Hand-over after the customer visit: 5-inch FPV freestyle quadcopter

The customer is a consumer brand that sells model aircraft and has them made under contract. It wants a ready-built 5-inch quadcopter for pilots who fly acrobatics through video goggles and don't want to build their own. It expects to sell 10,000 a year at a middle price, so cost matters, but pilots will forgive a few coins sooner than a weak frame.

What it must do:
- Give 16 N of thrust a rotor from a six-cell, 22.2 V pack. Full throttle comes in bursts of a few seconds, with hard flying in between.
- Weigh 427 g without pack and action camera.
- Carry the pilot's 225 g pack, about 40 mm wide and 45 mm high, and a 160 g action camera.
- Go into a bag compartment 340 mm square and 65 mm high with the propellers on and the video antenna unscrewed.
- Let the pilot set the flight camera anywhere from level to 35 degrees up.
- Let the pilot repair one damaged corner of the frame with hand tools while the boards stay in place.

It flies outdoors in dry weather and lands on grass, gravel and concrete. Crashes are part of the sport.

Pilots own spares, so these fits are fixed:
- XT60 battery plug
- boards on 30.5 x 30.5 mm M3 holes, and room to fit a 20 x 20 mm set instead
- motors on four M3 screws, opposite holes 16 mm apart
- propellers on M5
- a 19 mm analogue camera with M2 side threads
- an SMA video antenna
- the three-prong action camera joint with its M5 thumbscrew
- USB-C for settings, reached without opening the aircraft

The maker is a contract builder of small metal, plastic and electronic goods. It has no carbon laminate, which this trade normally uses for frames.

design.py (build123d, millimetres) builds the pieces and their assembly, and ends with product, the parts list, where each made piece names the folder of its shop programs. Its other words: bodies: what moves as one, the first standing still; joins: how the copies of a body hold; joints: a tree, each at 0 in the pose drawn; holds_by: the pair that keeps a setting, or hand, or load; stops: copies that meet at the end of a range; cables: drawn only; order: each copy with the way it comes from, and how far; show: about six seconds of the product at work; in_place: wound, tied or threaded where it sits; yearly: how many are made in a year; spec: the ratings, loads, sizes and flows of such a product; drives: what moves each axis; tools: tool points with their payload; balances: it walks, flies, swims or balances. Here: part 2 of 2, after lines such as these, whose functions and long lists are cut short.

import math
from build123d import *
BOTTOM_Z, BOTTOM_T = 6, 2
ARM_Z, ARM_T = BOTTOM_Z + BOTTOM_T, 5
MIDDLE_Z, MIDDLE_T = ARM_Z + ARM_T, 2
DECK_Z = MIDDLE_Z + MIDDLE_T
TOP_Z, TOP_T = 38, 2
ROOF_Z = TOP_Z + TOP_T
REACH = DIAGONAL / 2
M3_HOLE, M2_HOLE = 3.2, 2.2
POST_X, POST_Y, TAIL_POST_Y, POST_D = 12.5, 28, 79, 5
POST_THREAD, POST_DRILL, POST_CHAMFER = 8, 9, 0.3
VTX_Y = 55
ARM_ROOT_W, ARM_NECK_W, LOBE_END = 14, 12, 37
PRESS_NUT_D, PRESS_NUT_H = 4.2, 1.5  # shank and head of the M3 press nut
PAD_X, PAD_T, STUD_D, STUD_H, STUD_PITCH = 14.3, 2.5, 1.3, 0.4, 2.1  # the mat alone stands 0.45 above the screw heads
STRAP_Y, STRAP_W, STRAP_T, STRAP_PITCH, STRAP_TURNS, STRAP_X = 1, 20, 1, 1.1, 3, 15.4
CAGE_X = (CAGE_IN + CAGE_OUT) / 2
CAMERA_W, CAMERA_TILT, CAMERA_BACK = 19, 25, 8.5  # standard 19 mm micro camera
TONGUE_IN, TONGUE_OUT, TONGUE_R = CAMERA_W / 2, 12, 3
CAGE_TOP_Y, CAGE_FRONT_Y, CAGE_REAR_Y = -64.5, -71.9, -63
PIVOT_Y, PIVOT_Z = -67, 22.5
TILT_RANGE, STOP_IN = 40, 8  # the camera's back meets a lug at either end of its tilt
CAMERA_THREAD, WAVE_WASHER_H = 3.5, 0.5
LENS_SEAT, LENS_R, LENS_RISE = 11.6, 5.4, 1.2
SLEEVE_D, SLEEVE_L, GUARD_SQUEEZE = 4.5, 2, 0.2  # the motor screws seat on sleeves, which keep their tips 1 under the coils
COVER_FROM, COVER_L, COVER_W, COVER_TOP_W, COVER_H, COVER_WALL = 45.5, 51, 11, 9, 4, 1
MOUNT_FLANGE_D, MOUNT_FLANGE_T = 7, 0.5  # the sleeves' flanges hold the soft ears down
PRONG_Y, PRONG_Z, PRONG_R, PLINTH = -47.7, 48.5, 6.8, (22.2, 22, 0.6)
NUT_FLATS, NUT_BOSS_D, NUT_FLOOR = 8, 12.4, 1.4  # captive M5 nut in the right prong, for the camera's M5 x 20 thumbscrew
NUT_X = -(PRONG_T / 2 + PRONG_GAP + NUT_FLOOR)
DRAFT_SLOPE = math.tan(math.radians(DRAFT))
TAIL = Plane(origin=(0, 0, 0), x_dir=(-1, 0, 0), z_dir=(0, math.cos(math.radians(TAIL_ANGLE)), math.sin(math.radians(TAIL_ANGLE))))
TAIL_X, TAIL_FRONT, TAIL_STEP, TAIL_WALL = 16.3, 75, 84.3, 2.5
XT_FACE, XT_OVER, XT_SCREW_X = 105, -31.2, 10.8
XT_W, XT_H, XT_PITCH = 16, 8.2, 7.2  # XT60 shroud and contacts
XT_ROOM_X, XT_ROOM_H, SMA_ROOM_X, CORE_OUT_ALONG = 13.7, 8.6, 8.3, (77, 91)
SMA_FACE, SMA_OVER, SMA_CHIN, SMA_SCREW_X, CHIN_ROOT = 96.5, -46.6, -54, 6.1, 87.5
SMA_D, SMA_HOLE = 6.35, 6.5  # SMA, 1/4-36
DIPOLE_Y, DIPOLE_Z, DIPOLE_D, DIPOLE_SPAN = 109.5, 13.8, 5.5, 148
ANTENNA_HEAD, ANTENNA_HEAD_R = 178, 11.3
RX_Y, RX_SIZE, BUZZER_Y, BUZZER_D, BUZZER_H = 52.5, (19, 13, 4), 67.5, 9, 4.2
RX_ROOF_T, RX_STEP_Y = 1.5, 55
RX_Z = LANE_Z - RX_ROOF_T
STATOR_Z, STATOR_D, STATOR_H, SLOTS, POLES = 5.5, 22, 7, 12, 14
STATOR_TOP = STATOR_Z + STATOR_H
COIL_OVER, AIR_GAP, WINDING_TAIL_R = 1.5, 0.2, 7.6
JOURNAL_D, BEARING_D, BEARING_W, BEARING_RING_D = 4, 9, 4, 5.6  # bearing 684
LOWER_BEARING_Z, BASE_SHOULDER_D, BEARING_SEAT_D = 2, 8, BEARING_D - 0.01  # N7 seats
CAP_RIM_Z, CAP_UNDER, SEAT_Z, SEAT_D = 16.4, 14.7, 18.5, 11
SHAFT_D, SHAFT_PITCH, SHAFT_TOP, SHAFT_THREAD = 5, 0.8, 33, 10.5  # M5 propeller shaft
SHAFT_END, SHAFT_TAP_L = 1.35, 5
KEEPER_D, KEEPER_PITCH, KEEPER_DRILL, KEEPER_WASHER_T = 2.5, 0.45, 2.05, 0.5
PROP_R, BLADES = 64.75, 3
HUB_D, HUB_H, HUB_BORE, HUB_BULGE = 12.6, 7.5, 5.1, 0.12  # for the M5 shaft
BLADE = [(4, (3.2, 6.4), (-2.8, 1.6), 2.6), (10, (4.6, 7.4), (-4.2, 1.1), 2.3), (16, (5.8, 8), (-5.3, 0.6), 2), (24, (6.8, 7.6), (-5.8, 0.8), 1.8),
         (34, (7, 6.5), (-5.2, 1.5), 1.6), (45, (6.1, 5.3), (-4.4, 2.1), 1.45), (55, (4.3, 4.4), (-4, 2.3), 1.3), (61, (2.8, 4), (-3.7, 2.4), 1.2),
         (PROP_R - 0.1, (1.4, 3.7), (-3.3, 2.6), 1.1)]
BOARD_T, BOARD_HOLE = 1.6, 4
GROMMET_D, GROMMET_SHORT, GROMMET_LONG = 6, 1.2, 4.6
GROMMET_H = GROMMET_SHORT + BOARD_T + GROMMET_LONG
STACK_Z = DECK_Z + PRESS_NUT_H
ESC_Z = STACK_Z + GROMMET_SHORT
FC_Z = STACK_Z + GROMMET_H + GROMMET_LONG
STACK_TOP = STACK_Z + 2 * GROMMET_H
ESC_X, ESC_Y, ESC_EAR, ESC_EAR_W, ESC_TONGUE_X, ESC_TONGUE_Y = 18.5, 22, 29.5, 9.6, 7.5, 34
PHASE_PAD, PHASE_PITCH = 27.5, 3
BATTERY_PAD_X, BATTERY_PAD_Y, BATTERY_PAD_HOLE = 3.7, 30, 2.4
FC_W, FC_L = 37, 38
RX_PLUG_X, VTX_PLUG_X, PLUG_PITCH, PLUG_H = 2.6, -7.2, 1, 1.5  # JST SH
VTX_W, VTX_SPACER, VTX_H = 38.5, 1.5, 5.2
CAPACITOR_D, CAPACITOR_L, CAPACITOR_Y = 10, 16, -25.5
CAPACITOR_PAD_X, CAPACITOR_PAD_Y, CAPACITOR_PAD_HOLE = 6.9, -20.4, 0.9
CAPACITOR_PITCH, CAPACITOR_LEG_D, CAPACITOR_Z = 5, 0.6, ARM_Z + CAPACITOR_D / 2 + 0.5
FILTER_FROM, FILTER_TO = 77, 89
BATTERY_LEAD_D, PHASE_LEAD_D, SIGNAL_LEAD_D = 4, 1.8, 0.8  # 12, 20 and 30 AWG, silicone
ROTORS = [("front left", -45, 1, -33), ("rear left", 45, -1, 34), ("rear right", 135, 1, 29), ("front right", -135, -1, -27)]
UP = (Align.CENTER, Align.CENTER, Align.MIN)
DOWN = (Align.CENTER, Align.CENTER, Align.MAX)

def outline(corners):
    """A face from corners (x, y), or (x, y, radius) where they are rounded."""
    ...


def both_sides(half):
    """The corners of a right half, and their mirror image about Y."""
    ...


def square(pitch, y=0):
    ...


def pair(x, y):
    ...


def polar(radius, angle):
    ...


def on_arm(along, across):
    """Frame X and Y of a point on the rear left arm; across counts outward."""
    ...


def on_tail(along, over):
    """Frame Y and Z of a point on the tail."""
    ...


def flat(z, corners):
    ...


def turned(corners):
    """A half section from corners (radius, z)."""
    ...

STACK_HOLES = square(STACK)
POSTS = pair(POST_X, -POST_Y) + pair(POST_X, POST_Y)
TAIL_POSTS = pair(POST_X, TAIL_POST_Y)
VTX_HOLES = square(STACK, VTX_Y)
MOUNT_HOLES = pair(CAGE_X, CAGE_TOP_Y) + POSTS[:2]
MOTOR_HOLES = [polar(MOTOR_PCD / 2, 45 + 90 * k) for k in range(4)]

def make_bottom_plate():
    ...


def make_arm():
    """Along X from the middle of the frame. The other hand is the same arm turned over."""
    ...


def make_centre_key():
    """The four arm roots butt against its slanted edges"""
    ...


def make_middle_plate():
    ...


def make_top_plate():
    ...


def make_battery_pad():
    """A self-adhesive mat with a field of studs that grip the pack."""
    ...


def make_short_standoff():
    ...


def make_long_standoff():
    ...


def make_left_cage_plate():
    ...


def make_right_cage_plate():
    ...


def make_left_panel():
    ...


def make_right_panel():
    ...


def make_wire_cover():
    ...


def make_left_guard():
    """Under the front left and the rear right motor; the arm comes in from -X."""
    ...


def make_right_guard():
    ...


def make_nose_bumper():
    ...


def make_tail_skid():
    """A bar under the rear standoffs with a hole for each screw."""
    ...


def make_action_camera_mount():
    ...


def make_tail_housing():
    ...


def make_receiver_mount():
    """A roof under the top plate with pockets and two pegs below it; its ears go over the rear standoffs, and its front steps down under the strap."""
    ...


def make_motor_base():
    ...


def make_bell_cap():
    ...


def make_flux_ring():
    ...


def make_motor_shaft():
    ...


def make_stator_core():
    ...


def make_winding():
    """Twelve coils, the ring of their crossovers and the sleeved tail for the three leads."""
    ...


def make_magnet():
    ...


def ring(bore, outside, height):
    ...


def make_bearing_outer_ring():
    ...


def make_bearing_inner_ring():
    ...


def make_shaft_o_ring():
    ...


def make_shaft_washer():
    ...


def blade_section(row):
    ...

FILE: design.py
def make_ccw_propeller():
    with BuildPart(mode=Mode.PRIVATE) as blade:
        loft([blade_section(row) for row in BLADE])
    with BuildPart() as propeller:
        revolve(turned([(0, 0), (HUB_D / 2, 0), (HUB_D / 2 + HUB_BULGE, HUB_H / 2), (HUB_D / 2, HUB_H), (0, HUB_H)]), Axis.Z)
        with PolarLocations(0, BLADES):
            add(blade.part)
        Cone(HUB_BORE / 2, HUB_BORE / 2 + 0.6 * DRAFT_SLOPE * HUB_H, HUB_H, align=UP, mode=Mode.SUBTRACT)
    return propeller.part


def make_cw_propeller():
    with BuildPart() as propeller:
        add(mirror(make_ccw_propeller(), Plane.XZ, mode=Mode.PRIVATE))
    return propeller.part


# ================================================================ boards
def make_speed_controller():
    ear = [(*on_arm(ESC_EAR, ESC_EAR_W / 2), 0.5), (*on_arm(ESC_EAR, -ESC_EAR_W / 2), 0.5)]
    rear = [(ESC_X, 9, 2), *ear, (14, ESC_Y, 2)]
    edge = [(x, -y, radius) for x, y, radius in reversed(rear)] + rear + [(ESC_TONGUE_X, ESC_Y, 1), (ESC_TONGUE_X, ESC_TONGUE_Y, 1)]
    with BuildPart() as board:
        extrude(outline(both_sides(edge)), BOARD_T, dir=(0, 0, 1))
        with Locations(*STACK_HOLES):
            Hole(BOARD_HOLE / 2)
        with Locations(*pair(BATTERY_PAD_X, BATTERY_PAD_Y)):
            Hole(BATTERY_PAD_HOLE / 2)
        with Locations(*pair(CAPACITOR_PAD_X, CAPACITOR_PAD_Y)):
            Hole(CAPACITOR_PAD_HOLE / 2)
    return board.part


def make_flight_controller():
    with BuildPart() as board:
        with BuildSketch():
            RectangleRounded(FC_W, FC_L, 3.2)
        extrude(amount=BOARD_T)
        with Locations(*STACK_HOLES):
            Hole(BOARD_HOLE / 2)
    return board.part


# ================================================================ bought units
def make_grommet():
    bore, neck, rim = 3.1 / 2, BOARD_HOLE / 2, GROMMET_D / 2
    with BuildPart() as grommet:
        revolve(turned([(bore, 0), (rim, 0), (rim, GROMMET_SHORT), (neck, GROMMET_SHORT), (neck, GROMMET_SHORT + BOARD_T), (rim, GROMMET_SHORT + BOARD_T),
                        (rim - 0.4, GROMMET_H), (bore, GROMMET_H)]), Axis.Z)
    return grommet.part


def make_camera():
    """It looks along -Y; the origin is the middle of its pivot."""
    with BuildPart() as camera:
        with BuildSketch(Plane.XZ.offset(-CAMERA_BACK)):
            RectangleRounded(CAMERA_W, CAMERA_W, 1)
        extrude(amount=CAMERA_BACK + 2.5)
        barrel = [(0, 0), (7.5, 0), (7.5, 4.5), (6.5, 4.5), (6.5, 5.2), (7.5, 5.2), (7.5, 6.6), (6, 6.6),
                  (6, 8), (6.6, 8), (6.6, LENS_SEAT), (6.2, LENS_SEAT + 0.6), (LENS_R + 0.3, LENS_SEAT + 0.6), (LENS_R + 0.1, LENS_SEAT), (0, LENS_SEAT)]
        revolve(outline([(r, -y) for r, y in barrel]), Axis.Y)
        for way in (1, -1):
            with Locations(Plane((way * CAMERA_W / 2, 0, 0), z_dir=(way, 0, 0))):  # M2 brass inserts
                Cylinder(1, CAMERA_THREAD + 0.5, align=DOWN, mode=Mode.SUBTRACT)
    return camera.part


def make_lens():
    with BuildPart() as lens:
        with BuildSketch():
            with BuildLine():
                crown, rim = (0, -LENS_SEAT - LENS_RISE), (LENS_R, -LENS_SEAT)
                Polyline(crown, (0, -LENS_SEAT), rim)
                TangentArc(crown, rim, tangent=(1, 0))
            make_face()
        revolve(axis=Axis.Y)
    return lens.part


def make_wave_washer():
    return ring(M2_HOLE, 5, WAVE_WASHER_H)


def make_video_transmitter():
    with BuildPart() as vtx:
        with BuildSketch():
            RectangleRounded(VTX_W, VTX_W, 2.5)
        extrude(amount=VTX_H)
        with Locations(*[(x * 1.1, y * 1.1, BOARD_T) for x, y in STACK_HOLES]):
            Box(13, 13, VTX_H, align=UP, mode=Mode.SUBTRACT)
        with Locations(*STACK_HOLES):
            Hole(M3_HOLE / 2)
        with Locations(Plane((0, VTX_W / 2, VTX_H / 2), z_dir=(0, 1, 0))):  # MMCX socket
            Cylinder(1.8, 3, align=UP)
    return vtx.part


def make_spacer():
    return ring(M3_HOLE, 6, VTX_SPACER)


def make_sleeve():
    return ring(M3_HOLE, SLEEVE_D, SLEEVE_L)


def make_mount_sleeve():
    """The same sleeve with a flange on top."""
    bore, tube, flange, top = M3_HOLE / 2, SLEEVE_D / 2, MOUNT_FLANGE_D / 2, SLEEVE_L + MOUNT_FLANGE_T
    with BuildPart() as flanged:
        revolve(turned([(bore, 0), (tube, 0), (tube, SLEEVE_L), (flange, SLEEVE_L), (flange, top), (bore, top)]), Axis.Z)
    return flanged.part


def strap_face(out):
    """The corners of the wound strap's inner (out = 0) or outer face."""
    low, high, corners = TOP_Z, ROOF_Z + PAD_T, []
    for turn in range(STRAP_TURNS):
        r = turn * STRAP_PITCH + out
        corners += [(STRAP_X + r, high + r, r), (STRAP_X + r, low - r, r), (-STRAP_X - r, low - r, r), (-STRAP_X - r, high + r, r)]
    return [(STRAP_X + out, high), *corners[1:], (STRAP_X, high + STRAP_TURNS * STRAP_PITCH + out)]


def make_battery_strap():
    """Stowed: wound round top plate and pad, with its buckle on top"""
    with BuildPart() as strap:
        extrude(Plane.XZ * outline(strap_face(0) + strap_face(STRAP_T)[::-1]), STRAP_W / 2, both=True)
        with BuildSketch(Plane.XY.offset(ROOF_Z + PAD_T + STRAP_TURNS * STRAP_PITCH) * Pos(-STRAP_X / 2, 0)):
            RectangleRounded(9, STRAP_W + 4.5, 3)
            RectangleRounded(5, STRAP_W + 0.5, 1, mode=Mode.SUBTRACT)
        extrude(amount=1.4)
    return strap.part


def make_receiver():
    with BuildPart() as receiver:
        Box(*RX_SIZE, align=DOWN)
    return receiver.part


def make_buzzer():
    with BuildPart() as buzzer:
        Cylinder(BUZZER_D / 2, BUZZER_H, align=DOWN)
        with Locations((0, 0, -BUZZER_H)):
            Cylinder(0.9, 1, align=UP, mode=Mode.SUBTRACT)
    return buzzer.part


def make_capacitor():
    """It lies along Y between the front arms, with its sleeved legs spread and bent up through holes of its own in the speed controller."""
    with BuildPart() as capacitor:
        with Locations(Plane((0, CAPACITOR_Y, CAPACITOR_Z), z_dir=(0, -1, 0))):
            Cylinder(CAPACITOR_D / 2, CAPACITOR_L, align=UP)
        fillet(capacitor.edges().filter_by(GeomType.CIRCLE), 0.6)
        for way in (1, -1):
            x, pad = way * CAPACITOR_PITCH / 2, (way * CAPACITOR_PAD_X, CAPACITOR_PAD_Y)
            with BuildLine():
                FilletPolyline((x, CAPACITOR_Y - 1, CAPACITOR_Z), (x, CAPACITOR_Y + 1.5, CAPACITOR_Z), (*pad, STACK_Z - 0.3), (*pad, ESC_Z + BOARD_T + 0.5), radius=1)
            with BuildSketch(Plane((x, CAPACITOR_Y - 1, CAPACITOR_Z), z_dir=(0, 1, 0))):
                Circle(CAPACITOR_LEG_D / 2)
            sweep()
    return capacitor.part


def make_battery_socket():
    """XT60 panel plug. Its flange, with two M2.5 nuts in it, lies under z = 0."""
    with BuildPart() as socket:
        with BuildSketch():
            RectangleRounded(2 * XT_ROOM_X - 0.4, XT_H, 3)
        extrude(amount=-3.5)
        with BuildSketch(Plane.XY.offset(TAIL_WALL)):
            RectangleRounded(XT_W, XT_H, 2)
        extrude(amount=FILTER_TO + 4 - XT_FACE)
        keyed_mouth = [(-7, -3.2, 0.5), (5, -3.2, 0.5), (7, -1.2, 0.5), (7, 1.2, 0.5), (5, 3.2, 0.5), (-7, 3.2, 0.5)]
        extrude(flat(TAIL_WALL, keyed_mouth), 7.5, dir=(0, 0, -1), mode=Mode.SUBTRACT)
        with Locations(*pair(XT_SCREW_X, 0)):
            Hole(2.5 / 2)
        with Locations(*pair(XT_PITCH / 2, 0)):
            Hole(3.5 / 2)
    return socket.part


def make_socket_contact():
    with BuildPart() as contact:
        with Locations((0, 0, TAIL_WALL - 0.8)):
            Cylinder(3.5 / 2, XT_FACE - FILTER_TO - 0.8, align=DOWN)
            fillet(contact.edges().group_by(Axis.Z)[-1], 0.8)
            Box(0.5, 4, 5, align=DOWN, mode=Mode.SUBTRACT)
            Box(4, 0.5, 5, align=DOWN, mode=Mode.SUBTRACT)
    return contact.part


def make_spark_filter():
    with BuildPart() as module:
        with BuildSketch():
            RectangleRounded(XT_W, 7, 2)
        extrude(amount=FILTER_TO - FILTER_FROM)
    return module.part


def make_antenna_socket():
    """SMA jack. Its flange, with two M2 threads, lies under z = 0."""
    with BuildPart() as jack:
        with BuildSketch():
            SlotOverall(16, 6.4)
        extrude(amount=-2)
        Cylinder(SMA_D / 2, 11, align=UP)
        Cylinder(2, 5, align=DOWN)
        with Locations(*pair(SMA_SCREW_X, 0)):
            Hole(1)
    return jack.part


def make_antenna_plug():
    """The SMA coupling nut of the video antenna."""
    with BuildPart() as plug:
        revolve(turned([(SMA_D / 2, 0), (4.1, 0), (4.5, 0.4), (4.5, 7.6), (4.1, 8), (0, 8), (0, 5), (SMA_D / 2, 5)]), Axis.Z)
    return plug.part


def make_video_antenna():
    """Sleeve, stalk and faceted cap; z runs along the tail."""
    r, start = ANTENNA_HEAD_R, SMA_FACE - TAIL_WALL + 14
    with BuildPart() as antenna:
        with BuildSketch(Plane.XY.offset(ANTENNA_HEAD - 14)):
            RegularPolygon(r, 4)
        extrude(amount=22)
        loft([flat(ANTENNA_HEAD + dz, square(2 * r * (1 - abs(dz) / 15))) for dz in (-12.5, 0, 8)], ruled=True, mode=Mode.INTERSECT)
        revolve(turned([(0, start), (3.2, start), (3.2, start + 10), (2.6, start + 11.5), (2.6, 128.5), (2, 129), (2, ANTENNA_HEAD), (0, ANTENNA_HEAD)]), Axis.Z)
    return antenna.part


def make_receiver_antenna():
    half = DIPOLE_SPAN / 2
    with BuildPart() as dipole:
        revolve(outline(both_sides([(half, 0), (half, 1.8, 1.4), (half - 10, 1.9, 1), (half - 12.5, 0.95), (20, 0.95), (17.5, 1.8), (17.5, DIPOLE_D / 2)])), Axis.X)
    return dipole.part


def screw(d, length, head_d, head_h, key):
    """A domed head with a hexagon socket; the shank points down."""
    with BuildPart() as bolt:
        with BuildSketch(Plane.XZ):
            with BuildLine():
                Polyline((head_d * 0.22, head_h), (0, head_h), (0, -length), (d * 0.38, -length), (d / 2, d * 0.12 - length),
                         (d / 2, 0), (head_d / 2, 0), (head_d / 2, head_h * 0.15))
                ThreePointArc((head_d / 2, head_h * 0.15), (head_d * 0.39, head_h * 0.66), (head_d * 0.22, head_h))
            make_face()
        revolve(axis=Axis.Z)
        with BuildSketch(Plane.XY.offset(head_h)):
            RegularPolygon(key / 2, 6, major_radius=False)
        extrude(amount=-head_h * 0.62, mode=Mode.SUBTRACT)
    return bolt.part


def make_m3_screw(length):
    return screw(3, length, 5.7, 1.65, 2)


def make_m2_5_screw(length):
    return screw(2.5, length, 4.7, 1.4, 1.5)


def make_m2_screw(length):
    return screw(2, length, 4, 1.6, 1.3)


def nut(d, flats, height, collar=0, flange=0):
    with BuildPart() as hexagon:
        with BuildSketch():
            RegularPolygon(flats / 2, 6, major_radius=False)
        extrude(amount=height)
        revolve(turned([(0, 0), (flats * 0.6, 0), (flats * 0.6, height - flats * 0.06), (flats / 2, height), (0, height)]), Axis.Z, mode=Mode.INTERSECT)
        if collar:
            revolve(turned([(0, height), (flats * 0.47, height), (flats * 0.47, height + collar, collar * 0.5), (0, height + collar)]), Axis.Z)
        if flange:
            revolve(turned([(0, 0), (flange / 2, 0), (flange / 2, 0.9), (flats / 2 - 0.2, 1.8), (0, 1.8)]), Axis.Z)
        Hole(d / 2)
    return hexagon.part


def make_propeller_nut():
    return nut(SHAFT_D, 8, 4.6, collar=1.3, flange=11.8)


def make_stack_nut():
    return nut(3, 5.5, 2.4, collar=1.6)


def make_transmitter_nut():
    return nut(3, 5.5, 2.4)


def make_mount_nut():
    return nut(5, NUT_FLATS, 4.7)


def make_press_nut():
    with BuildPart() as press_nut:
        Cylinder(6.3 / 2, PRESS_NUT_H, align=UP)
        Cylinder(PRESS_NUT_D / 2, 0.9, align=DOWN)
        Hole(3 / 2)
    return press_nut.part


# ================================================================ places
FLIP = Rot(180, 0, 0)
ARMS = [Rot(0, 0, bearing) for _, bearing, _, _ in ROTORS]
PADS = [arm * Pos(REACH, 0, 0) for arm in ARMS]
MOTORS = [pad * Pos(0, 0, MIDDLE_Z) for pad in PADS]
PROPELLERS = [Pos(*polar(REACH, bearing), MIDDLE_Z + SEAT_Z) * Rot(0, 0, blade) for _, bearing, _, blade in ROTORS]
BEARINGS = [motor * Pos(0, 0, z) for motor in MOTORS for z in (LOWER_BEARING_Z, STATOR_TOP - BEARING_W)]
CAMERA = Pos(0, PIVOT_Y, PIVOT_Z) * Rot(-CAMERA_TILT, 0, 0)
PIVOTS = [Pos(way * TONGUE_OUT, PIVOT_Y, PIVOT_Z) * Rot(0, 90 * way, 0) for way in (1, -1)]
XT60 = TAIL.location * Pos(0, XT_OVER, XT_FACE - TAIL_WALL)
SMA = TAIL.location * Pos(0, SMA_OVER, SMA_FACE - TAIL_WALL)
VTX_Z = ARM_Z + VTX_SPACER

if __name__ == "__main__":
    arm, cover, left_guard, right_guard = make_arm(), make_wire_cover(), make_left_guard(), make_right_guard()
    short_post, long_post, press_nut, grommet, spacer = make_short_standoff(), make_long_standoff(), make_press_nut(), make_grommet(), make_spacer()
    base, core, winding = make_motor_base(), make_stator_core(), make_winding()
    cap, flux_ring, shaft, magnet = make_bell_cap(), make_flux_ring(), make_motor_shaft(), make_magnet()
    outer_ring, inner_ring, o_ring, washer = make_bearing_outer_ring(), make_bearing_inner_ring(), make_shaft_o_ring(), make_shaft_washer()
    ccw, cw, contact, sleeve = make_ccw_propeller(), make_cw_propeller(), make_socket_contact(), make_sleeve()
    mount_sleeve = make_mount_sleeve()
    propeller_nut, stack_nut, vtx_nut = make_propeller_nut(), make_stack_nut(), make_transmitter_nut()
    m3 = {length: make_m3_screw(length) for length in (6, 8, 10, 16, 30)}
    keeper, socket_screw, wave_washer = make_m2_5_screw(4), make_m2_5_screw(6), make_wave_washer()
    m2 = {length: make_m2_screw(length) for length in (5, 6)}
    assembly = Compound(children=[
        Pos(0, 0, BOTTOM_Z) * make_bottom_plate(),  # Bottom plate-1
        *[place * (Pos(0, 0, ARM_Z) if rotor[2] > 0 else Pos(0, 0, MIDDLE_Z) * FLIP) * arm for place, rotor in zip(ARMS, ROTORS)],  # Arm
        Pos(0, 0, ARM_Z) * make_centre_key(),  # Centre key-1
        Pos(0, 0, MIDDLE_Z) * make_middle_plate(),  # Middle plate-1
        Pos(0, 0, TOP_Z) * make_top_plate(),  # Top plate-1
        Pos(0, 0, ROOF_Z) * make_battery_pad(),  # Battery pad-1
        Pos(0, STRAP_Y, 0) * make_battery_strap(),  # Battery strap-1
        *[Pos(x, y, DECK_Z) * short_post for x, y in POSTS],  # Short standoff
        *[Pos(x, y, ARM_Z) * long_post for x, y in TAIL_POSTS],  # Long standoff
        Pos(0, 0, 0) * make_left_cage_plate(),  # Left cage plate-1
        Pos(0, 0, 0) * make_right_cage_plate(),  # Right cage plate-1
        Pos(0, 0, 0) * make_left_panel(),  # Left panel-1
        Pos(0, 0, 0) * make_right_panel(),  # Right panel-1
        *[place * Pos(COVER_FROM, 0, MIDDLE_Z) * cover for place in ARMS],  # Wire cover
        *[place * left_guard for place in PADS[0::2]],  # Left guard
        *[place * right_guard for place in PADS[1::2]],  # Right guard
        Pos(0, 0, 0) * make_nose_bumper(),  # Nose bumper-1
        Pos(0, TAIL_POST_Y, 0) * make_tail_skid(),  # Tail skid-1
        Pos(0, 0, ROOF_Z) * make_action_camera_mount(),  # Action camera mount-1
        Pos(0, 0, 0) * make_tail_housing(),  # Tail housing-1
        Pos(0, 0, 0) * make_receiver_mount(),  # Receiver mount-1
        *[place * base for place in MOTORS],  # Motor base
        *[place * core for place in MOTORS],  # Stator core
        *[place * winding for place in MOTORS],  # Stator winding
        *[place * outer_ring for place in BEARINGS],  # Bearing outer ring
        *[place * inner_ring for place in BEARINGS],  # Bearing inner ring
        *[place * shaft for place in MOTORS],  # Motor shaft
        *[place * cap for place in MOTORS],  # Bell cap
        *[place * flux_ring for place in MOTORS],  # Flux ring
        *[place * Rot(0, 0, 360 * k / POLES) * magnet for place in MOTORS for k in range(POLES)],  # Magnet
        *[place * Pos(0, 0, (SHAFT_END + LOWER_BEARING_Z) / 2) * o_ring for place in MOTORS],  # Shaft O-ring
        *[place * Pos(0, 0, SHAFT_END) * FLIP * washer for place in MOTORS],  # Shaft washer
        *[place * Pos(0, 0, SHAFT_END - KEEPER_WASHER_T) * FLIP * keeper for place in MOTORS],  # Shaft screw
        *[place * ccw for place in PROPELLERS[0::2]],  # CCW propeller
        *[place * cw for place in PROPELLERS[1::2]],  # CW propeller
        *[place * Pos(0, 0, HUB_H) * propeller_nut for place in PROPELLERS],  # Propeller nut
        Pos(0, 0, ESC_Z) * make_speed_controller(),  # Speed controller-1
        Pos(0, 0, FC_Z) * make_flight_controller(),  # Flight controller-1
        *[place * grommet for place in [Pos(x, y, STACK_Z) for x, y in STACK_HOLES] + [Pos(x, y, STACK_TOP) * FLIP for x, y in STACK_HOLES]],  # Grommet
        Pos(0, 0, 0) * make_capacitor(),  # Capacitor-1
        CAMERA * make_camera(),  # Camera-1
        CAMERA * make_lens(),  # Camera lens-1
        Pos(0, VTX_Y, VTX_Z) * make_video_transmitter(),  # Video transmitter-1
        *[Pos(x, y, ARM_Z) * spacer for x, y in VTX_HOLES],  # Spacer
        Pos(0, RX_Y, RX_Z) * make_receiver(),  # Receiver-1
        Pos(0, BUZZER_Y, TOP_Z - RX_ROOF_T) * make_buzzer(),  # Buzzer-1
        XT60 * make_battery_socket(),  # Battery socket-1
        *[XT60 * Pos(x, y, 0) * contact for x, y in pair(XT_PITCH / 2, 0)],  # Socket contact
        TAIL.location * Pos(0, XT_OVER, FILTER_FROM) * make_spark_filter(),  # Anti-spark filter-1
        SMA * make_antenna_socket(),  # Antenna socket-1
        SMA * Pos(0, 0, 6) * make_antenna_plug(),  # Antenna plug-1
        TAIL.location * Pos(0, SMA_OVER, 0) * make_video_antenna(),  # Video antenna-1
        Pos(0, DIPOLE_Y, DIPOLE_Z) * make_receiver_antenna(),  # Receiver antenna-1
        *[Pos(x, y, DECK_Z) * press_nut for x, y in STACK_HOLES],  # Press nut
        *[Pos(x, y, BOTTOM_Z) * FLIP * m3[30] for x, y in STACK_HOLES],  # Stack screw
        *[Pos(x, y, STACK_TOP) * stack_nut for x, y in STACK_HOLES],  # Stack nut
        *[Pos(x, y, BOTTOM_Z) * FLIP * m3[16] for x, y in POSTS],  # Arm screw
        *[pad * Pos(x, y, ARM_Z - SLEEVE_L) * sleeve for pad in PADS for x, y in MOTOR_HOLES],  # Motor sleeve
        *[pad * Pos(x, y, ARM_Z - SLEEVE_L) * FLIP * m3[10] for pad in PADS for x, y in MOTOR_HOLES],  # Motor screw
        *[Pos(x, y, BOTTOM_Z - SLEEVE_L) * sleeve for x, y in pair(CAGE_X, CAGE_FRONT_Y) + TAIL_POSTS],  # Skid sleeve
        *[Pos(x, y, BOTTOM_Z - SLEEVE_L) * FLIP * m3[10] for x, y in pair(CAGE_X, CAGE_FRONT_Y) + TAIL_POSTS],  # Skid screw
        *[Pos(x, y, BOTTOM_Z) * FLIP * m3[6] for x, y in pair(CAGE_X, CAGE_REAR_Y)],  # Cage screw
        *[Pos(x, y, BOTTOM_Z) * FLIP * m3[8] for x, y in VTX_HOLES],  # Transmitter screw
        *[Pos(x, y, VTX_Z + BOARD_T) * vtx_nut for x, y in VTX_HOLES],  # Transmitter nut
        *[Pos(x, y, ROOF_Z) * mount_sleeve for x, y in MOUNT_HOLES],  # Mount sleeve
        *[Pos(x, y, ROOF_Z + SLEEVE_L + MOUNT_FLANGE_T) * m3[8] for x, y in MOUNT_HOLES],  # Mount screw
        Plane((NUT_X, PRONG_Y, PRONG_Z), x_dir=(0, 1, 0), z_dir=(-1, 0, 0)).location * make_mount_nut(),  # Mount nut-1
        *[Pos(x, y, ROOF_Z) * m3[8] for x, y in POSTS[2:] + TAIL_POSTS],  # Top screw
        *[place * wave_washer for place in PIVOTS],  # Camera washer
        *[place * Pos(0, 0, WAVE_WASHER_H) * m2[6] for place in PIVOTS],  # Camera screw
        *[XT60 * Pos(x, y, TAIL_WALL) * socket_screw for x, y in pair(XT_SCREW_X, 0)],  # Socket screw
        *[SMA * Pos(x, y, TAIL_WALL) * m2[5] for x, y in pair(SMA_SCREW_X, 0)],  # Antenna screw
    ])


# ================================================================ product
def copies(name, count, first=1):
    return [f"{name}-{k}" for k in range(first, first + count)]

def made(folder, material, finish, **more):
    return {"folder": folder, "material": material, "finish": finish, **more}


def unit(name, material, finish, grams, **more):
    return {"bought": name, "material": material, "finish": finish, "grams": grams, **more}


def thread(male, d, pitch, start, end):
    return {"male": male, "d": d, "pitch": pitch, "from": list(start), "to": list(end)}


def standoff_threads(length):
    return [thread(False, 3, 0.5, (0, 0, z), (0, 0, z + POST_THREAD)) for z in (0, length - POST_THREAD)]


def cable(d, colour, stops, last_body="frame"):
    """A lead through stops, each a point and the way that it runs there."""
    bodies = ["frame"] * (len(stops) - 1) + [last_body]
    return {"d": d, "finish": f"{colour} rubber",
            "through": [[body, [round(v, 2) for v in Vector(point)], [round(v, 3) for v in Vector(way).normalized()]] for body, (point, way) in zip(bodies, stops)]}


def placed(place, *point):
    return (place * Pos(*point)).position


def plug_pins(middle, colours):
    return [(middle + PLUG_PITCH * (k - (len(colours) - 1) / 2), colour) for k, colour in enumerate(colours)]


def motor_leads(arm):
    """From the pads on top of the speed controller's ear, down under the hood and through the wire cover to the winding."""
    r, close = PHASE_LEAD_D / 2, PHASE_LEAD_D + 0.1
    # along the arm, spacing, height, fall
    run = [(PHASE_PAD - 1, PHASE_PITCH, ESC_TOP + r, 0), (ESC_EAR, PHASE_PITCH, ESC_TOP + r, 0), (LOBE_END - 3, PHASE_PITCH - 0.2, ESC_TOP - 0.8, 0.7),
           (LOBE_END + 2, PHASE_PITCH - 0.6, DECK_Z + 0.5, 0.45), *[(along, close, MIDDLE_Z + r + 0.05, 0) for along in (COVER_FROM + 1, COVER_FROM + COVER_L + 2)],
           (REACH - WINDING_TAIL_R - 0.3, PHASE_LEAD_D, MIDDLE_Z + 2.2, 0)]
    return [cable(PHASE_LEAD_D, "black", [(placed(arm, along, way * apart, z), placed(arm, 1, 0, -fall)) for along, apart, z, fall in run]) for way in (-1, 0, 1)]


def power_leads():
    z = ESC_TOP + BATTERY_LEAD_D / 2
    return [cable(BATTERY_LEAD_D, colour, [((x, *on_tail(FILTER_FROM, XT_OVER)), DOWN_TAIL), ((x, 69, z), AHEAD), ((x, BATTERY_PAD_Y, z), AHEAD)])
            for x, colour in ((BATTERY_PAD_X, "red"), (-BATTERY_PAD_X, "black"))]


def signal_leads():
    low, under, over, mouth = ESC_TOP + PLUG_H, FC_Z - PLUG_H, FC_TOP + PLUG_H, FC_L / 2 - 0.5
    dip, receiver_z, buzzer_z = under - 0.5, RX_Z - RX_SIZE[2], TOP_Z - RX_ROOF_T - BUZZER_H
    harness = [cable(SIGNAL_LEAD_D, colour, [((x, 0.5 - ESC_Y, low), AHEAD), ((x, -29, low - 1), AHEAD), ((x, -33, (low + under) / 2), ABOVE),
                                             ((x, -29, under + 1), ASTERN), ((x, -mouth, under), ASTERN)])
               for x, colour in plug_pins(0, ["red", "black", "white", "white", "white", "white", "yellow", "black"])]
    camera = [cable(SIGNAL_LEAD_D, colour, [((x, -mouth, over), AHEAD), ((x, -31, over), AHEAD), ((x, -41, 24), (0, -1, -2)), ((x, -49, 18.5), AHEAD),
                                            (placed(CAMERA, x, CAMERA_BACK, 3), placed(CAMERA, 0, -1, 0) - CAMERA.position)], "camera")
              for x, colour in plug_pins(0, ["red", "black", "yellow"])]
    video = [cable(SIGNAL_LEAD_D, colour, [((x, mouth, under), ASTERN), ((x, POST_Y + 3, under), ASTERN),
                                           ((x - 1.2, 38, under), ASTERN), ((x - 1.2, 47, VTX_Z + VTX_H), BELOW)])
             for x, colour in plug_pins(VTX_PLUG_X, ["red", "black", "yellow", "green"])]
    pins = plug_pins(RX_PLUG_X, ["red", "black", "yellow", "white", "red", "black"])
    ends = [(x, RX_Y, receiver_z) for x, _ in pins[:4]] + [(x - 1.5, BUZZER_Y, buzzer_z) for x, _ in pins[4:]]
    radio = [cable(SIGNAL_LEAD_D, colour, [((x, mouth, over), ASTERN), ((x, POST_Y, over), ASTERN), ((x, 43, dip), ASTERN), ((x, end[1] - 4, dip), ASTERN), (end, ABOVE)])
             for (x, colour), end in zip(pins, ends)]
    return harness + camera + video + radio


def antenna_leads():
    """The pigtail's slack lies in a loop over the transmitter: it is plugged in the open, with the tail housing lifted off its standoffs."""
    socket_y, socket_z, loop_z = VTX_Y + VTX_W / 2 + 3, VTX_Z + VTX_H / 2, VTX_Z + VTX_H + 1.8
    return [cable(1.8, "black", [((0, socket_y, socket_z), ASTERN), ((0, 82, socket_z), ASTERN), ((-0.3, 87, 16.8), ABOVE), ((-1, 82.5, 21.3), AHEAD),
                                 ((-3.5, 72, loop_z + 0.5), (-0.2, -1, -0.2)), ((-4.5, 66, loop_z), AHEAD), ((1, 60.5, loop_z), (1, 0, 0)), ((6.5, 66, loop_z), ASTERN),
                                 ((6, 80, 15), ASTERN), ((2, 91, 16), (-0.4, 1, 0.5)), (placed(SMA, 0, 0, -5), UP_TAIL)]),
            cable(1.1, "black", [((-7.5, RX_Y + 3, RX_Z - RX_SIZE[2]), BELOW), ((-7.5, 66, 19), (0, 1, -0.4)),
                                 ((-5, 92, 11.2), ASTERN), ((-4, 100, 11.2), ASTERN), ((-4, DIPOLE_Y - 2.5, DIPOLE_Z - 1), (0, 1, 0.4))])]


def rotor_copies(k):
    propeller = f"{'CCW' if ROTORS[k - 1][2] > 0 else 'CW'} propeller-{(k + 1) // 2}"
    return [f"{name}-{k}" for name in ("Motor shaft", "Bell cap", "Flux ring", "Shaft O-ring", "Shaft washer", "Shaft screw", "Propeller nut")] + [
        propeller, *copies("Bearing inner ring", 2, 2 * k - 1), *copies("Magnet", POLES, POLES * (k - 1) + 1)]


def guard_copy(k):
    return f"{'Left' if ROTORS[k - 1][2] > 0 else 'Right'} guard-{(k + 1) // 2}"


def motor_joins(k):
    return [[f"Stator core-{k}", f"Motor base-{k}", "glue"], [f"Bell cap-{k}", f"Motor shaft-{k}", "press"], [f"Bell cap-{k}", f"Flux ring-{k}", "glue"],
            *[[outer, f"Motor base-{k}", "press"] for outer in copies("Bearing outer ring", 2, 2 * k - 1)],
            # The shaft is only a push fit in the inner rings, so that the bell comes off; the balls locate them
            *[[inner, f"Motor shaft-{k}", "press"] for inner in copies("Bearing inner ring", 2, 2 * k - 1)],
            *[[magnet, f"Flux ring-{k}", "glue"] for magnet in copies("Magnet", POLES, POLES * (k - 1) + 1)],
            *[[name, guard_copy(k), "press"] for name in copies("Motor sleeve", 4, 4 * k - 3)],
            [f"Shaft screw-{k}", f"Motor shaft-{k}", "glue"],  # thread lock, as on the four screws under the motor
            *[[name, f"Motor base-{k}", "glue"] for name in copies("Motor screw", 4, 4 * k - 3)]]


def put(names, way, travel):
    return {"put": [names] if isinstance(names, str) else names, "from": list(way), "travel": travel}


ABOVE, BELOW, AHEAD, ASTERN, UP_TAIL, DOWN_TAIL = (0, 0, 1), (0, 0, -1), (0, -1, 0), (0, 1, 0), tuple(TAIL.z_dir), tuple(-TAIL.z_dir)


def motor_steps(k):
    """The bell is built aside, each magnet between two teeth, and goes into the upper bearing; the finished motor is screwed on through its guard."""
    # The base is screwed to the press's nest by its four threads. A tube through its open lower seat backs the upper inner ring as the shaft goes in;
    # then a flat punch on both rings sets the lower bearing, with the shaft's top end held, so that no force passes through the balls.
    # Once cured, each bell is balanced to G6.3 (0.04 g mm) with epoxy putty on the ring's ledge under the magnets; the putty is left out
    return [
        {"group": f"bell {k}", "steps": [
            {"put": [f"Bell cap-{k}"]}, put(f"Flux ring-{k}", BELOW, 15),
            put(copies("Magnet", POLES, POLES * (k - 1) + 1), BELOW, 15), put(f"Motor shaft-{k}", BELOW, 35)]},
        {"group": f"motor {k}", "steps": [
            {"put": [f"Motor base-{k}"]},
            put([f"Bearing outer ring-{2 * k}", f"Bearing inner ring-{2 * k}"], ABOVE, 12),
            put([f"Stator core-{k}", f"Stator winding-{k}"], ABOVE, 20), put(f"@bell {k}", ABOVE, 25),
            put([f"Bearing outer ring-{2 * k - 1}", f"Bearing inner ring-{2 * k - 1}"], BELOW, 12),
            put(f"Shaft O-ring-{k}", BELOW, 10), put(f"Shaft washer-{k}", BELOW, 10), put(f"Shaft screw-{k}", BELOW, 12)]},
        {"group": f"guard {k}", "steps": [{"put": [guard_copy(k)]}, put(copies("Motor sleeve", 4, 4 * k - 3), ABOVE, 10)]},
        put(f"@guard {k}", BELOW, 15), put(f"@motor {k}", ABOVE, 15), put(copies("Motor screw", 4, 4 * k - 3), BELOW, 20)]


# An arm bends 0.6 under full thrust, rings at 120 Hz with its motor, and yields at 220 N.
# The middle plate is 6061-T6, which flows into the press nuts; key and top plate, which only bear and insulate, are laminate
ALLOY, CLINCH_ALLOY, LAMINATE = "aluminium 7075-T6", "aluminium 6061-T6", "phenolic laminate"
CARBON, BLACK, LIME, GREY, ANODISED = "#1f2022 plastic", "#1c1c1d plastic", "#c4ee08 plastic", "#66686b plastic", "#232325 anodised aluminium"
STATOR = "wound stator 2207, 12 slots, insulated 0.2 mm laminations of electrical steel, 10 turns in delta, 1800 rpm/V, 25.2 V 40 A, brushless motor"
CAMERA_UNIT = "analogue FPV micro camera 19 mm, 2.1 mm lens, 5 V 0.6 W"
SOCKET_UNIT = "XT60 panel plug, male, 60 A lasting, with two M2.5 nuts"
ANTENNA_UNIT = "5.8 GHz circular antenna, SMA"
ESC_TOP, FC_TOP = ESC_Z + BOARD_T, FC_Z + BOARD_T

product = {
    "name": "5-inch FPV freestyle quadcopter",
    "yearly": 10000,
    "balances": True,  # in flight, by its gyro; on the ground it stands on its four guards
    "pieces": {
        "Bottom plate": made("bottom_plate", ALLOY, ANODISED),
        "Arm": made("arm", ALLOY, ANODISED),
        "Centre key": made("centre_key", LAMINATE, CARBON),
        "Middle plate": made("middle_plate", CLINCH_ALLOY, ANODISED),
        "Top plate": made("top_plate", LAMINATE, CARBON),
        "Battery pad": made("battery_pad", "rubber", "#2c2c2d plastic"),
        "Short standoff": made("short_standoff", "aluminium 6061-T6", ANODISED, threads=standoff_threads(TOP_Z - DECK_Z)),
        "Long standoff": made("long_standoff", "aluminium 6061-T6", ANODISED, threads=standoff_threads(TOP_Z - ARM_Z)),
        "Left cage plate": made("left_cage_plate", "aluminium 7075-T6", "#303032 anodised aluminium"),
        "Right cage plate": made("right_cage_plate", "aluminium 7075-T6", "#303032 anodised aluminium"),
        "Left panel": made("left_panel", "PA6", "#242425 plastic"),
        "Right panel": made("right_panel", "PA6", "#242425 plastic"),
        "Wire cover": made("wire_cover", "PC", "#333335 plastic"),
        "Left guard": made("left_guard", "TPU", LIME),
        "Right guard": made("right_guard", "TPU", LIME),
        "Nose bumper": made("nose_bumper", "TPU", LIME),
        "Tail skid": made("tail_skid", "TPU", LIME),
        "Action camera mount": made("action_camera_mount", "TPU", BLACK),
        "Tail housing": made("tail_housing", "TPU", BLACK),
        "Receiver mount": made("receiver_mount", "TPU", LIME),
        "Motor base": made("motor_base", "aluminium 7075-T6", ANODISED),
        "Motor shaft": made("motor_shaft", "alloy steel 42CrMo4", "steel",
                            threads=[thread(True, SHAFT_D, SHAFT_PITCH, (0, 0, SHAFT_TOP), (0, 0, SHAFT_TOP - SHAFT_THREAD))]),
        "Bell cap": made("bell_cap", "aluminium 7075-T6", ANODISED),
        "Flux ring": made("flux_ring", "mild steel S235", "#232325 paint"),
        "CCW propeller": made("ccw_propeller", "PC", GREY),
        "CW propeller": made("cw_propeller", "PC", GREY),
        "Speed controller": made("speed_controller", "FR4", "green"),
        "Flight controller": made("flight_controller", "FR4", "green"),
        "Stator core": unit(STATOR, "steel", "#4d7a45 paint", 7.6),
        "Stator winding": unit(STATOR, "copper", "copper", 7),
        "Magnet": unit("arc magnet N52H 7 x 4.5 x 1.5", "steel", "nickel", 0.36),
        "Bearing outer ring": {"bought": "BEARING 684"},
        "Bearing inner ring": {"bought": "BEARING 684"},
        "Shaft O-ring": {"bought": "ORING 4x0.8"},
        "Shaft washer": {"bought": "ISO7089 M2.5"},
        "Shaft screw": {"bought": "ISO7380 M2.5x4"},
        "Propeller nut": unit("M5 low flange lock nut, nylon insert", "steel", "#5c5d60 paint", 2.1,
                              threads=[thread(False, SHAFT_D, SHAFT_PITCH, (0, 0, 0), (0, 0, 5.9))]),
        "Grommet": unit("silicone damping grommet M3", "silicone", "black rubber", 0.13),
        "Capacitor": unit("low-ESR electrolytic capacitor 470 uF 35 V, 10 x 16", "aluminium", "black plastic", 2.2),
        "Camera": unit(CAMERA_UNIT, "ABS", "#38383a plastic", 7.5,
                       threads=[thread(False, 2, 0.4, (way * CAMERA_W / 2, 0, 0), (way * (CAMERA_W / 2 - CAMERA_THREAD), 0, 0)) for way in (1, -1)]),
        "Camera lens": unit(CAMERA_UNIT, "glass", "#4a4d55 plastic", 0.3),
        "Video transmitter": unit("5.8 GHz video transmitter 1.6 W RF, 7 to 34 V 250 mA, 38.5 x 38.5", "aluminium", "#77787a paint", 18.9),
        "Spacer": unit("nylon spacer 3.2 x 6 x 1.5", "PA6", "black plastic", 0.04),
        "Motor sleeve": unit("aluminium spacer sleeve 3.2 x 4.5 x 2", "aluminium", "aluminium", 0.04),
        "Skid sleeve": unit("aluminium spacer sleeve 3.2 x 4.5 x 2", "aluminium", "aluminium", 0.04),
        "Mount sleeve": unit("aluminium flanged sleeve 3.2 x 4.5 x 2.5, flange 7 x 0.5", "aluminium", "aluminium", 0.08),
        "Battery strap": unit("hook-and-loop battery strap 20 x 250 with buckle", "fabric", "#19191a fabric", 5, flexible=True),
        "Receiver": unit("radio control receiver 868/915 MHz, 5 V 0.5 W", "FR4", "#1d4a35 plastic", 1.5),
        "Buzzer": unit("active buzzer 9 mm, 5 V 30 mA", "PBT", "black plastic", 0.7),
        "Battery socket": unit(SOCKET_UNIT, "PA6", "black plastic", 2, threads=[thread(False, 2.5, 0.45, (x, y, 0), (x, y, -3.5)) for x, y in pair(XT_SCREW_X, 0)]),
        "Socket contact": unit(SOCKET_UNIT, "brass", "gold", 1.1),
        "Anti-spark filter": unit("anti-spark filter module 36 V, 150 A, sleeved", "FR4", "black plastic", 4),
        "Antenna socket": unit("SMA flange jack with 90 mm MMCX pigtail", "brass", "gold", 3.5,
                               threads=[thread(True, SMA_D, 0.706, (0, 0, 11), (0, 0, 3)),
                                        *[thread(False, 2, 0.4, (x, y, 0), (x, y, -2)) for x, y in pair(SMA_SCREW_X, 0)]]),
        "Antenna plug": unit(ANTENNA_UNIT, "brass", "gold", 2.5, threads=[thread(False, SMA_D, 0.706, (0, 0, 0), (0, 0, 5))]),
        "Video antenna": unit(ANTENNA_UNIT, "PC", "#2b2b2c plastic", 5),
        "Receiver antenna": unit("T dipole antenna 868/915 MHz with coaxial lead", "TPU", "black plastic", 3.4),
        "Press nut": {"bought": "CLINCH M3", "finish": "blackened steel"},
        "Stack screw": {"bought": "ISO7380 M3x30"},
        "Stack nut": {"bought": "ISO10511 M3"},
        "Arm screw": {"bought": "ISO7380 M3x16"},
        "Motor screw": {"bought": "ISO7380 M3x10", "finish": "zinc steel"},
        "Skid screw": {"bought": "ISO7380 M3x10", "finish": "zinc steel"},
        "Cage screw": {"bought": "ISO7380 M3x6"},
        "Transmitter screw": {"bought": "ISO7380 M3x8"},
        "Transmitter nut": {"bought": "ISO4032 M3"},
        "Mount screw": {"bought": "ISO7380 M3x8", "finish": "zinc steel"},
        "Mount nut": {"bought": "ISO4032 M5", "finish": "blackened steel"},
        "Top screw": {"bought": "ISO7380 M3x8", "finish": "zinc steel"},
        "Camera washer": {"bought": "DIN137 M2"},
        "Camera screw": {"bought": "ISO7045 M2x6"},
        "Socket screw": {"bought": "ISO7380 M2.5x6", "finish": "zinc steel"},
        "Antenna screw": {"bought": "ISO7045 M2x5"},
    },
    "bodies": {
        "frame": ["Bottom plate-1"],
        **{f"{name} rotor": rotor_copies(k) for k, (name, *_) in enumerate(ROTORS, 1)},
        "camera": ["Camera-1", "Camera lens-1", *copies("Camera screw", 2)],
    },
    "joins": [
        *[join for k in range(1, 5) for join in motor_joins(k)],
        *[[name, "Middle plate-1", "press"] for name in copies("Press nut", 4)],
        *[[f"Wire cover-{k}", f"Arm-{k}", "glue"] for k in range(1, 5)],  # double-sided tape, which peels off for a repair
        ["Battery pad-1", "Top plate-1", "glue"],  # its self-adhesive back
        *[[f"Transmitter nut-{k}", f"Transmitter screw-{k}", "glue"] for k in range(1, 5)],  # thread lock
        ["Camera lens-1", "Camera-1", "glue"],
        *[[name, "Battery socket-1", "press"] for name in copies("Socket contact", 2)],
        ["Capacitor-1", "Speed controller-1", "solder"],  # its can is also bedded on the bottom plate in silicone
        ["Battery strap-1", "Top plate-1", "tie"],
        *[[name, "Anti-spark filter-1", "solder"] for name in copies("Socket contact", 2)],
        ["Receiver-1", "Receiver mount-1", "press"],  # these four are gripped by 0.3 of soft TPU
        ["Mount nut-1", "Action camera mount-1", "press"],
        ["Buzzer-1", "Receiver mount-1", "press"],
        ["Receiver antenna-1", "Tail housing-1", "press"],
        *[[name, "Nose bumper-1", "press"] for name in copies("Skid sleeve", 2)],
        *[[name, "Tail skid-1", "press"] for name in copies("Skid sleeve", 2, 3)],
        *[[name, "Action camera mount-1", "press"] for name in copies("Mount sleeve", 4)],
    ],
    "joints": [
        *[{"name": name, "type": "hinge", "on": "frame", "moves": f"{name} rotor", "at": [*polar(REACH, bearing), MIDDLE_Z + STATOR_Z], "axis": [0, 0, hand]}
          for name, bearing, hand, _ in ROTORS],
        {"name": "camera tilt", "type": "hinge", "on": "frame", "moves": "camera", "at": [0, PIVOT_Y, PIVOT_Z], "axis": [-1, 0, 0],
         "range": [-CAMERA_TILT, TILT_RANGE - CAMERA_TILT], "holds_by": ["Camera-1", "Left cage plate-1"]},
    ],
    "stops": [{"joint": "camera tilt", "at": at, "between": ["Camera-1", "Left cage plate-1"]} for at in (-CAMERA_TILT, TILT_RANGE - CAMERA_TILT)],
    # 1800 rpm/V gives 0.0053 N m/A: 15 A lasting, 34 A at full throttle, 30,000 rpm under load.
    "drives": [{"joint": name, "by": [f"Stator core-{k}", f"Magnet-{POLES * k}"], "rated": 0.08, "peak": 0.18, "speed": 180000, "brake": False}
               for k, (name, *_) in enumerate(ROTORS, 1)],
    # The pack and the action camera are the pilot's. The strap runs under the top plate between the stack screws; unwound, it goes once round a pack of 40 x 45.
    "tools": [{"on": "Battery pad-1", "at": [0, 20, ROOF_Z + PAD_T], "payload_kg": 0.225},
              {"on": "Action camera mount-1", "at": [0, PRONG_Y, PRONG_Z], "payload_kg": 0.16}],
    # Supply rails
    #   VBAT   22.2 V (25.2 V full) from the six-cell pack: XT60 socket, anti-spark filter, two 12 AWG leads, speed controller. 60 A lasting, 136 A for seconds.
    #          At 60 A the controller loses 5 W in its hot MOSFETs, 0.9 W in the shunts and 2.5 W in the copper: some 45 K in the air that enters by the nose.
    #          Full throttle adds 4 K a second and is for bursts of 10 s; the shunts then take 2.3 W each, and their amplifier, on Kelvin tracks, gives 1.7 V of 3.3.
    #          It goes on through the 8-way harness to the flight controller (0.3 A), and from there to the video transmitter (0.25 A).
    #   +10V   0.1 A step-down on the speed controller, for its gate drivers; +3V3, 0.05 A from that, for its four processors.
    #   +5V    0.8 A step-down on the flight controller: camera 0.12 A, receiver 0.1 A, buzzer 0.03 A; +3V3, 0.3 A from that or from USB, for processor and sensors.
    # Loads and inputs
    #   Motors       three half bridges of 40 V, 1.8 milliohm MOSFETs each on the speed controller, 15 A lasting, 34 A for seconds; three 20 AWG leads along the arm.
    #                Position comes from the back-EMF, and the bridges brake.
    #                A blocked motor gives none and is shut off until the throttle closes; from 120 C at the MOSFETs the current is cut back.
    #   Throttles    four signals and the shunt's reading, in the 8-way harness between the boards.
    #   Gyro and barometer sit on the flight controller (SPI, I2C). A TVS array guards its USB socket.
    #   Camera       3-way lead to the overlay chip; 4-way lead on to the transmitter, with UART5 for its settings; coaxial pigtail to the SMA socket.
    #   Receiver     USART1, four wires of the 6-way lead; coaxial lead to the dipole. The other two wires go to the buzzer's low-side switch.
    # There is no stop button: the radio's arming switch or a lost link stops the motors, and pulling the battery plug isolates.
    # Nor is there a fuse, which would drop the aircraft: the shunt and the pack's voltage are watched, and a TVS diode and the capacitor take the spikes.
    "cables": [*power_leads(), *[lead for place in ARMS for lead in motor_leads(place)], *signal_leads(), *antenna_leads()],
    # Each lead is soldered or plugged as soon as both its ends are in place; the steps name only the pieces
    "order": [
        {"put": ["Bottom plate-1"]},
        put("Centre key-1", ABOVE, 10),
        *[put(name, ABOVE, 10) for name in copies("Arm", 4)],
        {"group": "middle plate", "steps": [{"put": ["Middle plate-1"]}, put(copies("Press nut", 4), ABOVE, 5)]},
        put("@middle plate", ABOVE, 10),
        put(copies("Stack screw", 4), BELOW, 40),
        put(copies("Short standoff", 4), ABOVE, 25), put(copies("Arm screw", 4), BELOW, 20),
        {"group": "skid", "steps": [{"put": ["Tail skid-1"]}, put(copies("Skid sleeve", 2, 3), ABOVE, 10)]},
        put("@skid", BELOW, 10), put(copies("Long standoff", 2), ABOVE, 35), put(copies("Skid screw", 2, 3), BELOW, 15),
        put(copies("Transmitter screw", 4), BELOW, 12), put(copies("Spacer", 4), ABOVE, 10),
        put("Video transmitter-1", ABOVE, 35), put(copies("Transmitter nut", 4), ABOVE, 30),
        *[step for k in range(1, 5) for step in motor_steps(k)],
        {"group": "speed controller", "steps": [{"put": ["Speed controller-1"]}, put(copies("Grommet", 4), ABOVE, 10), put("Capacitor-1", BELOW, 15)]},
        put("@speed controller", ABOVE, 25),  # the motor leads are soldered from above
        put(copies("Wire cover", 4), ABOVE, 10),
        {"group": "battery socket", "steps": [{"put": ["Battery socket-1", *copies("Socket contact", 2)]}, put("Anti-spark filter-1", DOWN_TAIL, 15)]},
        {"group": "tail", "steps": [
            {"put": ["Tail housing-1"]}, put("Antenna socket-1", DOWN_TAIL, 40), put(copies("Antenna screw", 2), UP_TAIL, 15),
            put("@battery socket", DOWN_TAIL, 45), put(copies("Socket screw", 2), UP_TAIL, 12),  # thread lock on these and the antenna screws, which clamp bare TPU
            put("Receiver antenna-1", (1, 0, 0), 100)]},  # with its lead on, one arm is bent and fed through each soft lug from within
        put("@tail", ABOVE, 40),  # the pigtail is plugged before the housing goes down; then the battery leads are soldered, with nothing over their pads
        {"group": "flight controller", "steps": [{"put": ["Flight controller-1"]}, put(copies("Grommet", 4, 5), BELOW, 10)]},
        put("@flight controller", ABOVE, 20), put(copies("Stack nut", 4), ABOVE, 10),
        {"group": "cage", "steps": [
            {"put": ["Camera-1", "Camera lens-1"]},
            *[put(name, (way, 0, 0), 12) for k, (hand, way) in enumerate((("Left", 1), ("Right", -1)), 1)
              for name in (f"{hand} cage plate-1", f"Camera washer-{k}", f"Camera screw-{k}")]]},
        put("@cage", AHEAD, 35), put(copies("Cage screw", 2), BELOW, 12),
        {"group": "bumper", "steps": [{"put": ["Nose bumper-1"]}, put(copies("Skid sleeve", 2), ABOVE, 10)]},
        put("@bumper", BELOW, 10), put(copies("Skid screw", 2), BELOW, 15),
        put("Left panel-1", ABOVE, 40), put("Right panel-1", ABOVE, 40),
        {"group": "receiver", "steps": [{"put": ["Receiver mount-1"]}, put(["Receiver-1", "Buzzer-1"], BELOW, 10)]},
        put("@receiver", ABOVE, 20),  # its socket is on top of the flight controller
        put("Top plate-1", ABOVE, 20), put(copies("Top screw", 4), ABOVE, 15),
        {"group": "camera mount", "steps": [
            {"put": ["Action camera mount-1"]}, put(copies("Mount sleeve", 4), ABOVE, 10), put("Mount nut-1", (-1, 0, 0), 10)]},
        put("@camera mount", ABOVE, 10), put(copies("Mount screw", 4), ABOVE, 20),
        put("Battery pad-1", ABOVE, 10), {"put": ["Battery strap-1"], "in_place": "threaded"},
        put(["Antenna plug-1", "Video antenna-1"], UP_TAIL, 15),
        put(copies("CCW propeller", 2) + copies("CW propeller", 2), ABOVE, 20), put(copies("Propeller nut", 4), ABOVE, 12),
    ],
    "show": [
        {"move": {"camera tilt": -20}, "seconds": 0.6},
        {"move": {"camera tilt": 10}, "seconds": 0.6},
        {"move": {name: 360 for name, *_ in ROTORS}, "seconds": 1.2},
        {"move": {name: 2520 for name, *_ in ROTORS}, "seconds": 2, "steady": True},
        {"move": {name: 4680 + 360 * hand for name, _, hand, _ in ROTORS}, "seconds": 1.8, "steady": True},
    ],
    "spec": {"grams": 427, "volts": 22.2, "loads": [{"on": f"Motor shaft-{k}", "newtons": 16, "way": [0, 0, 1]} for k in range(1, 5)]},  # 1.6 kg of thrust a rotor
}
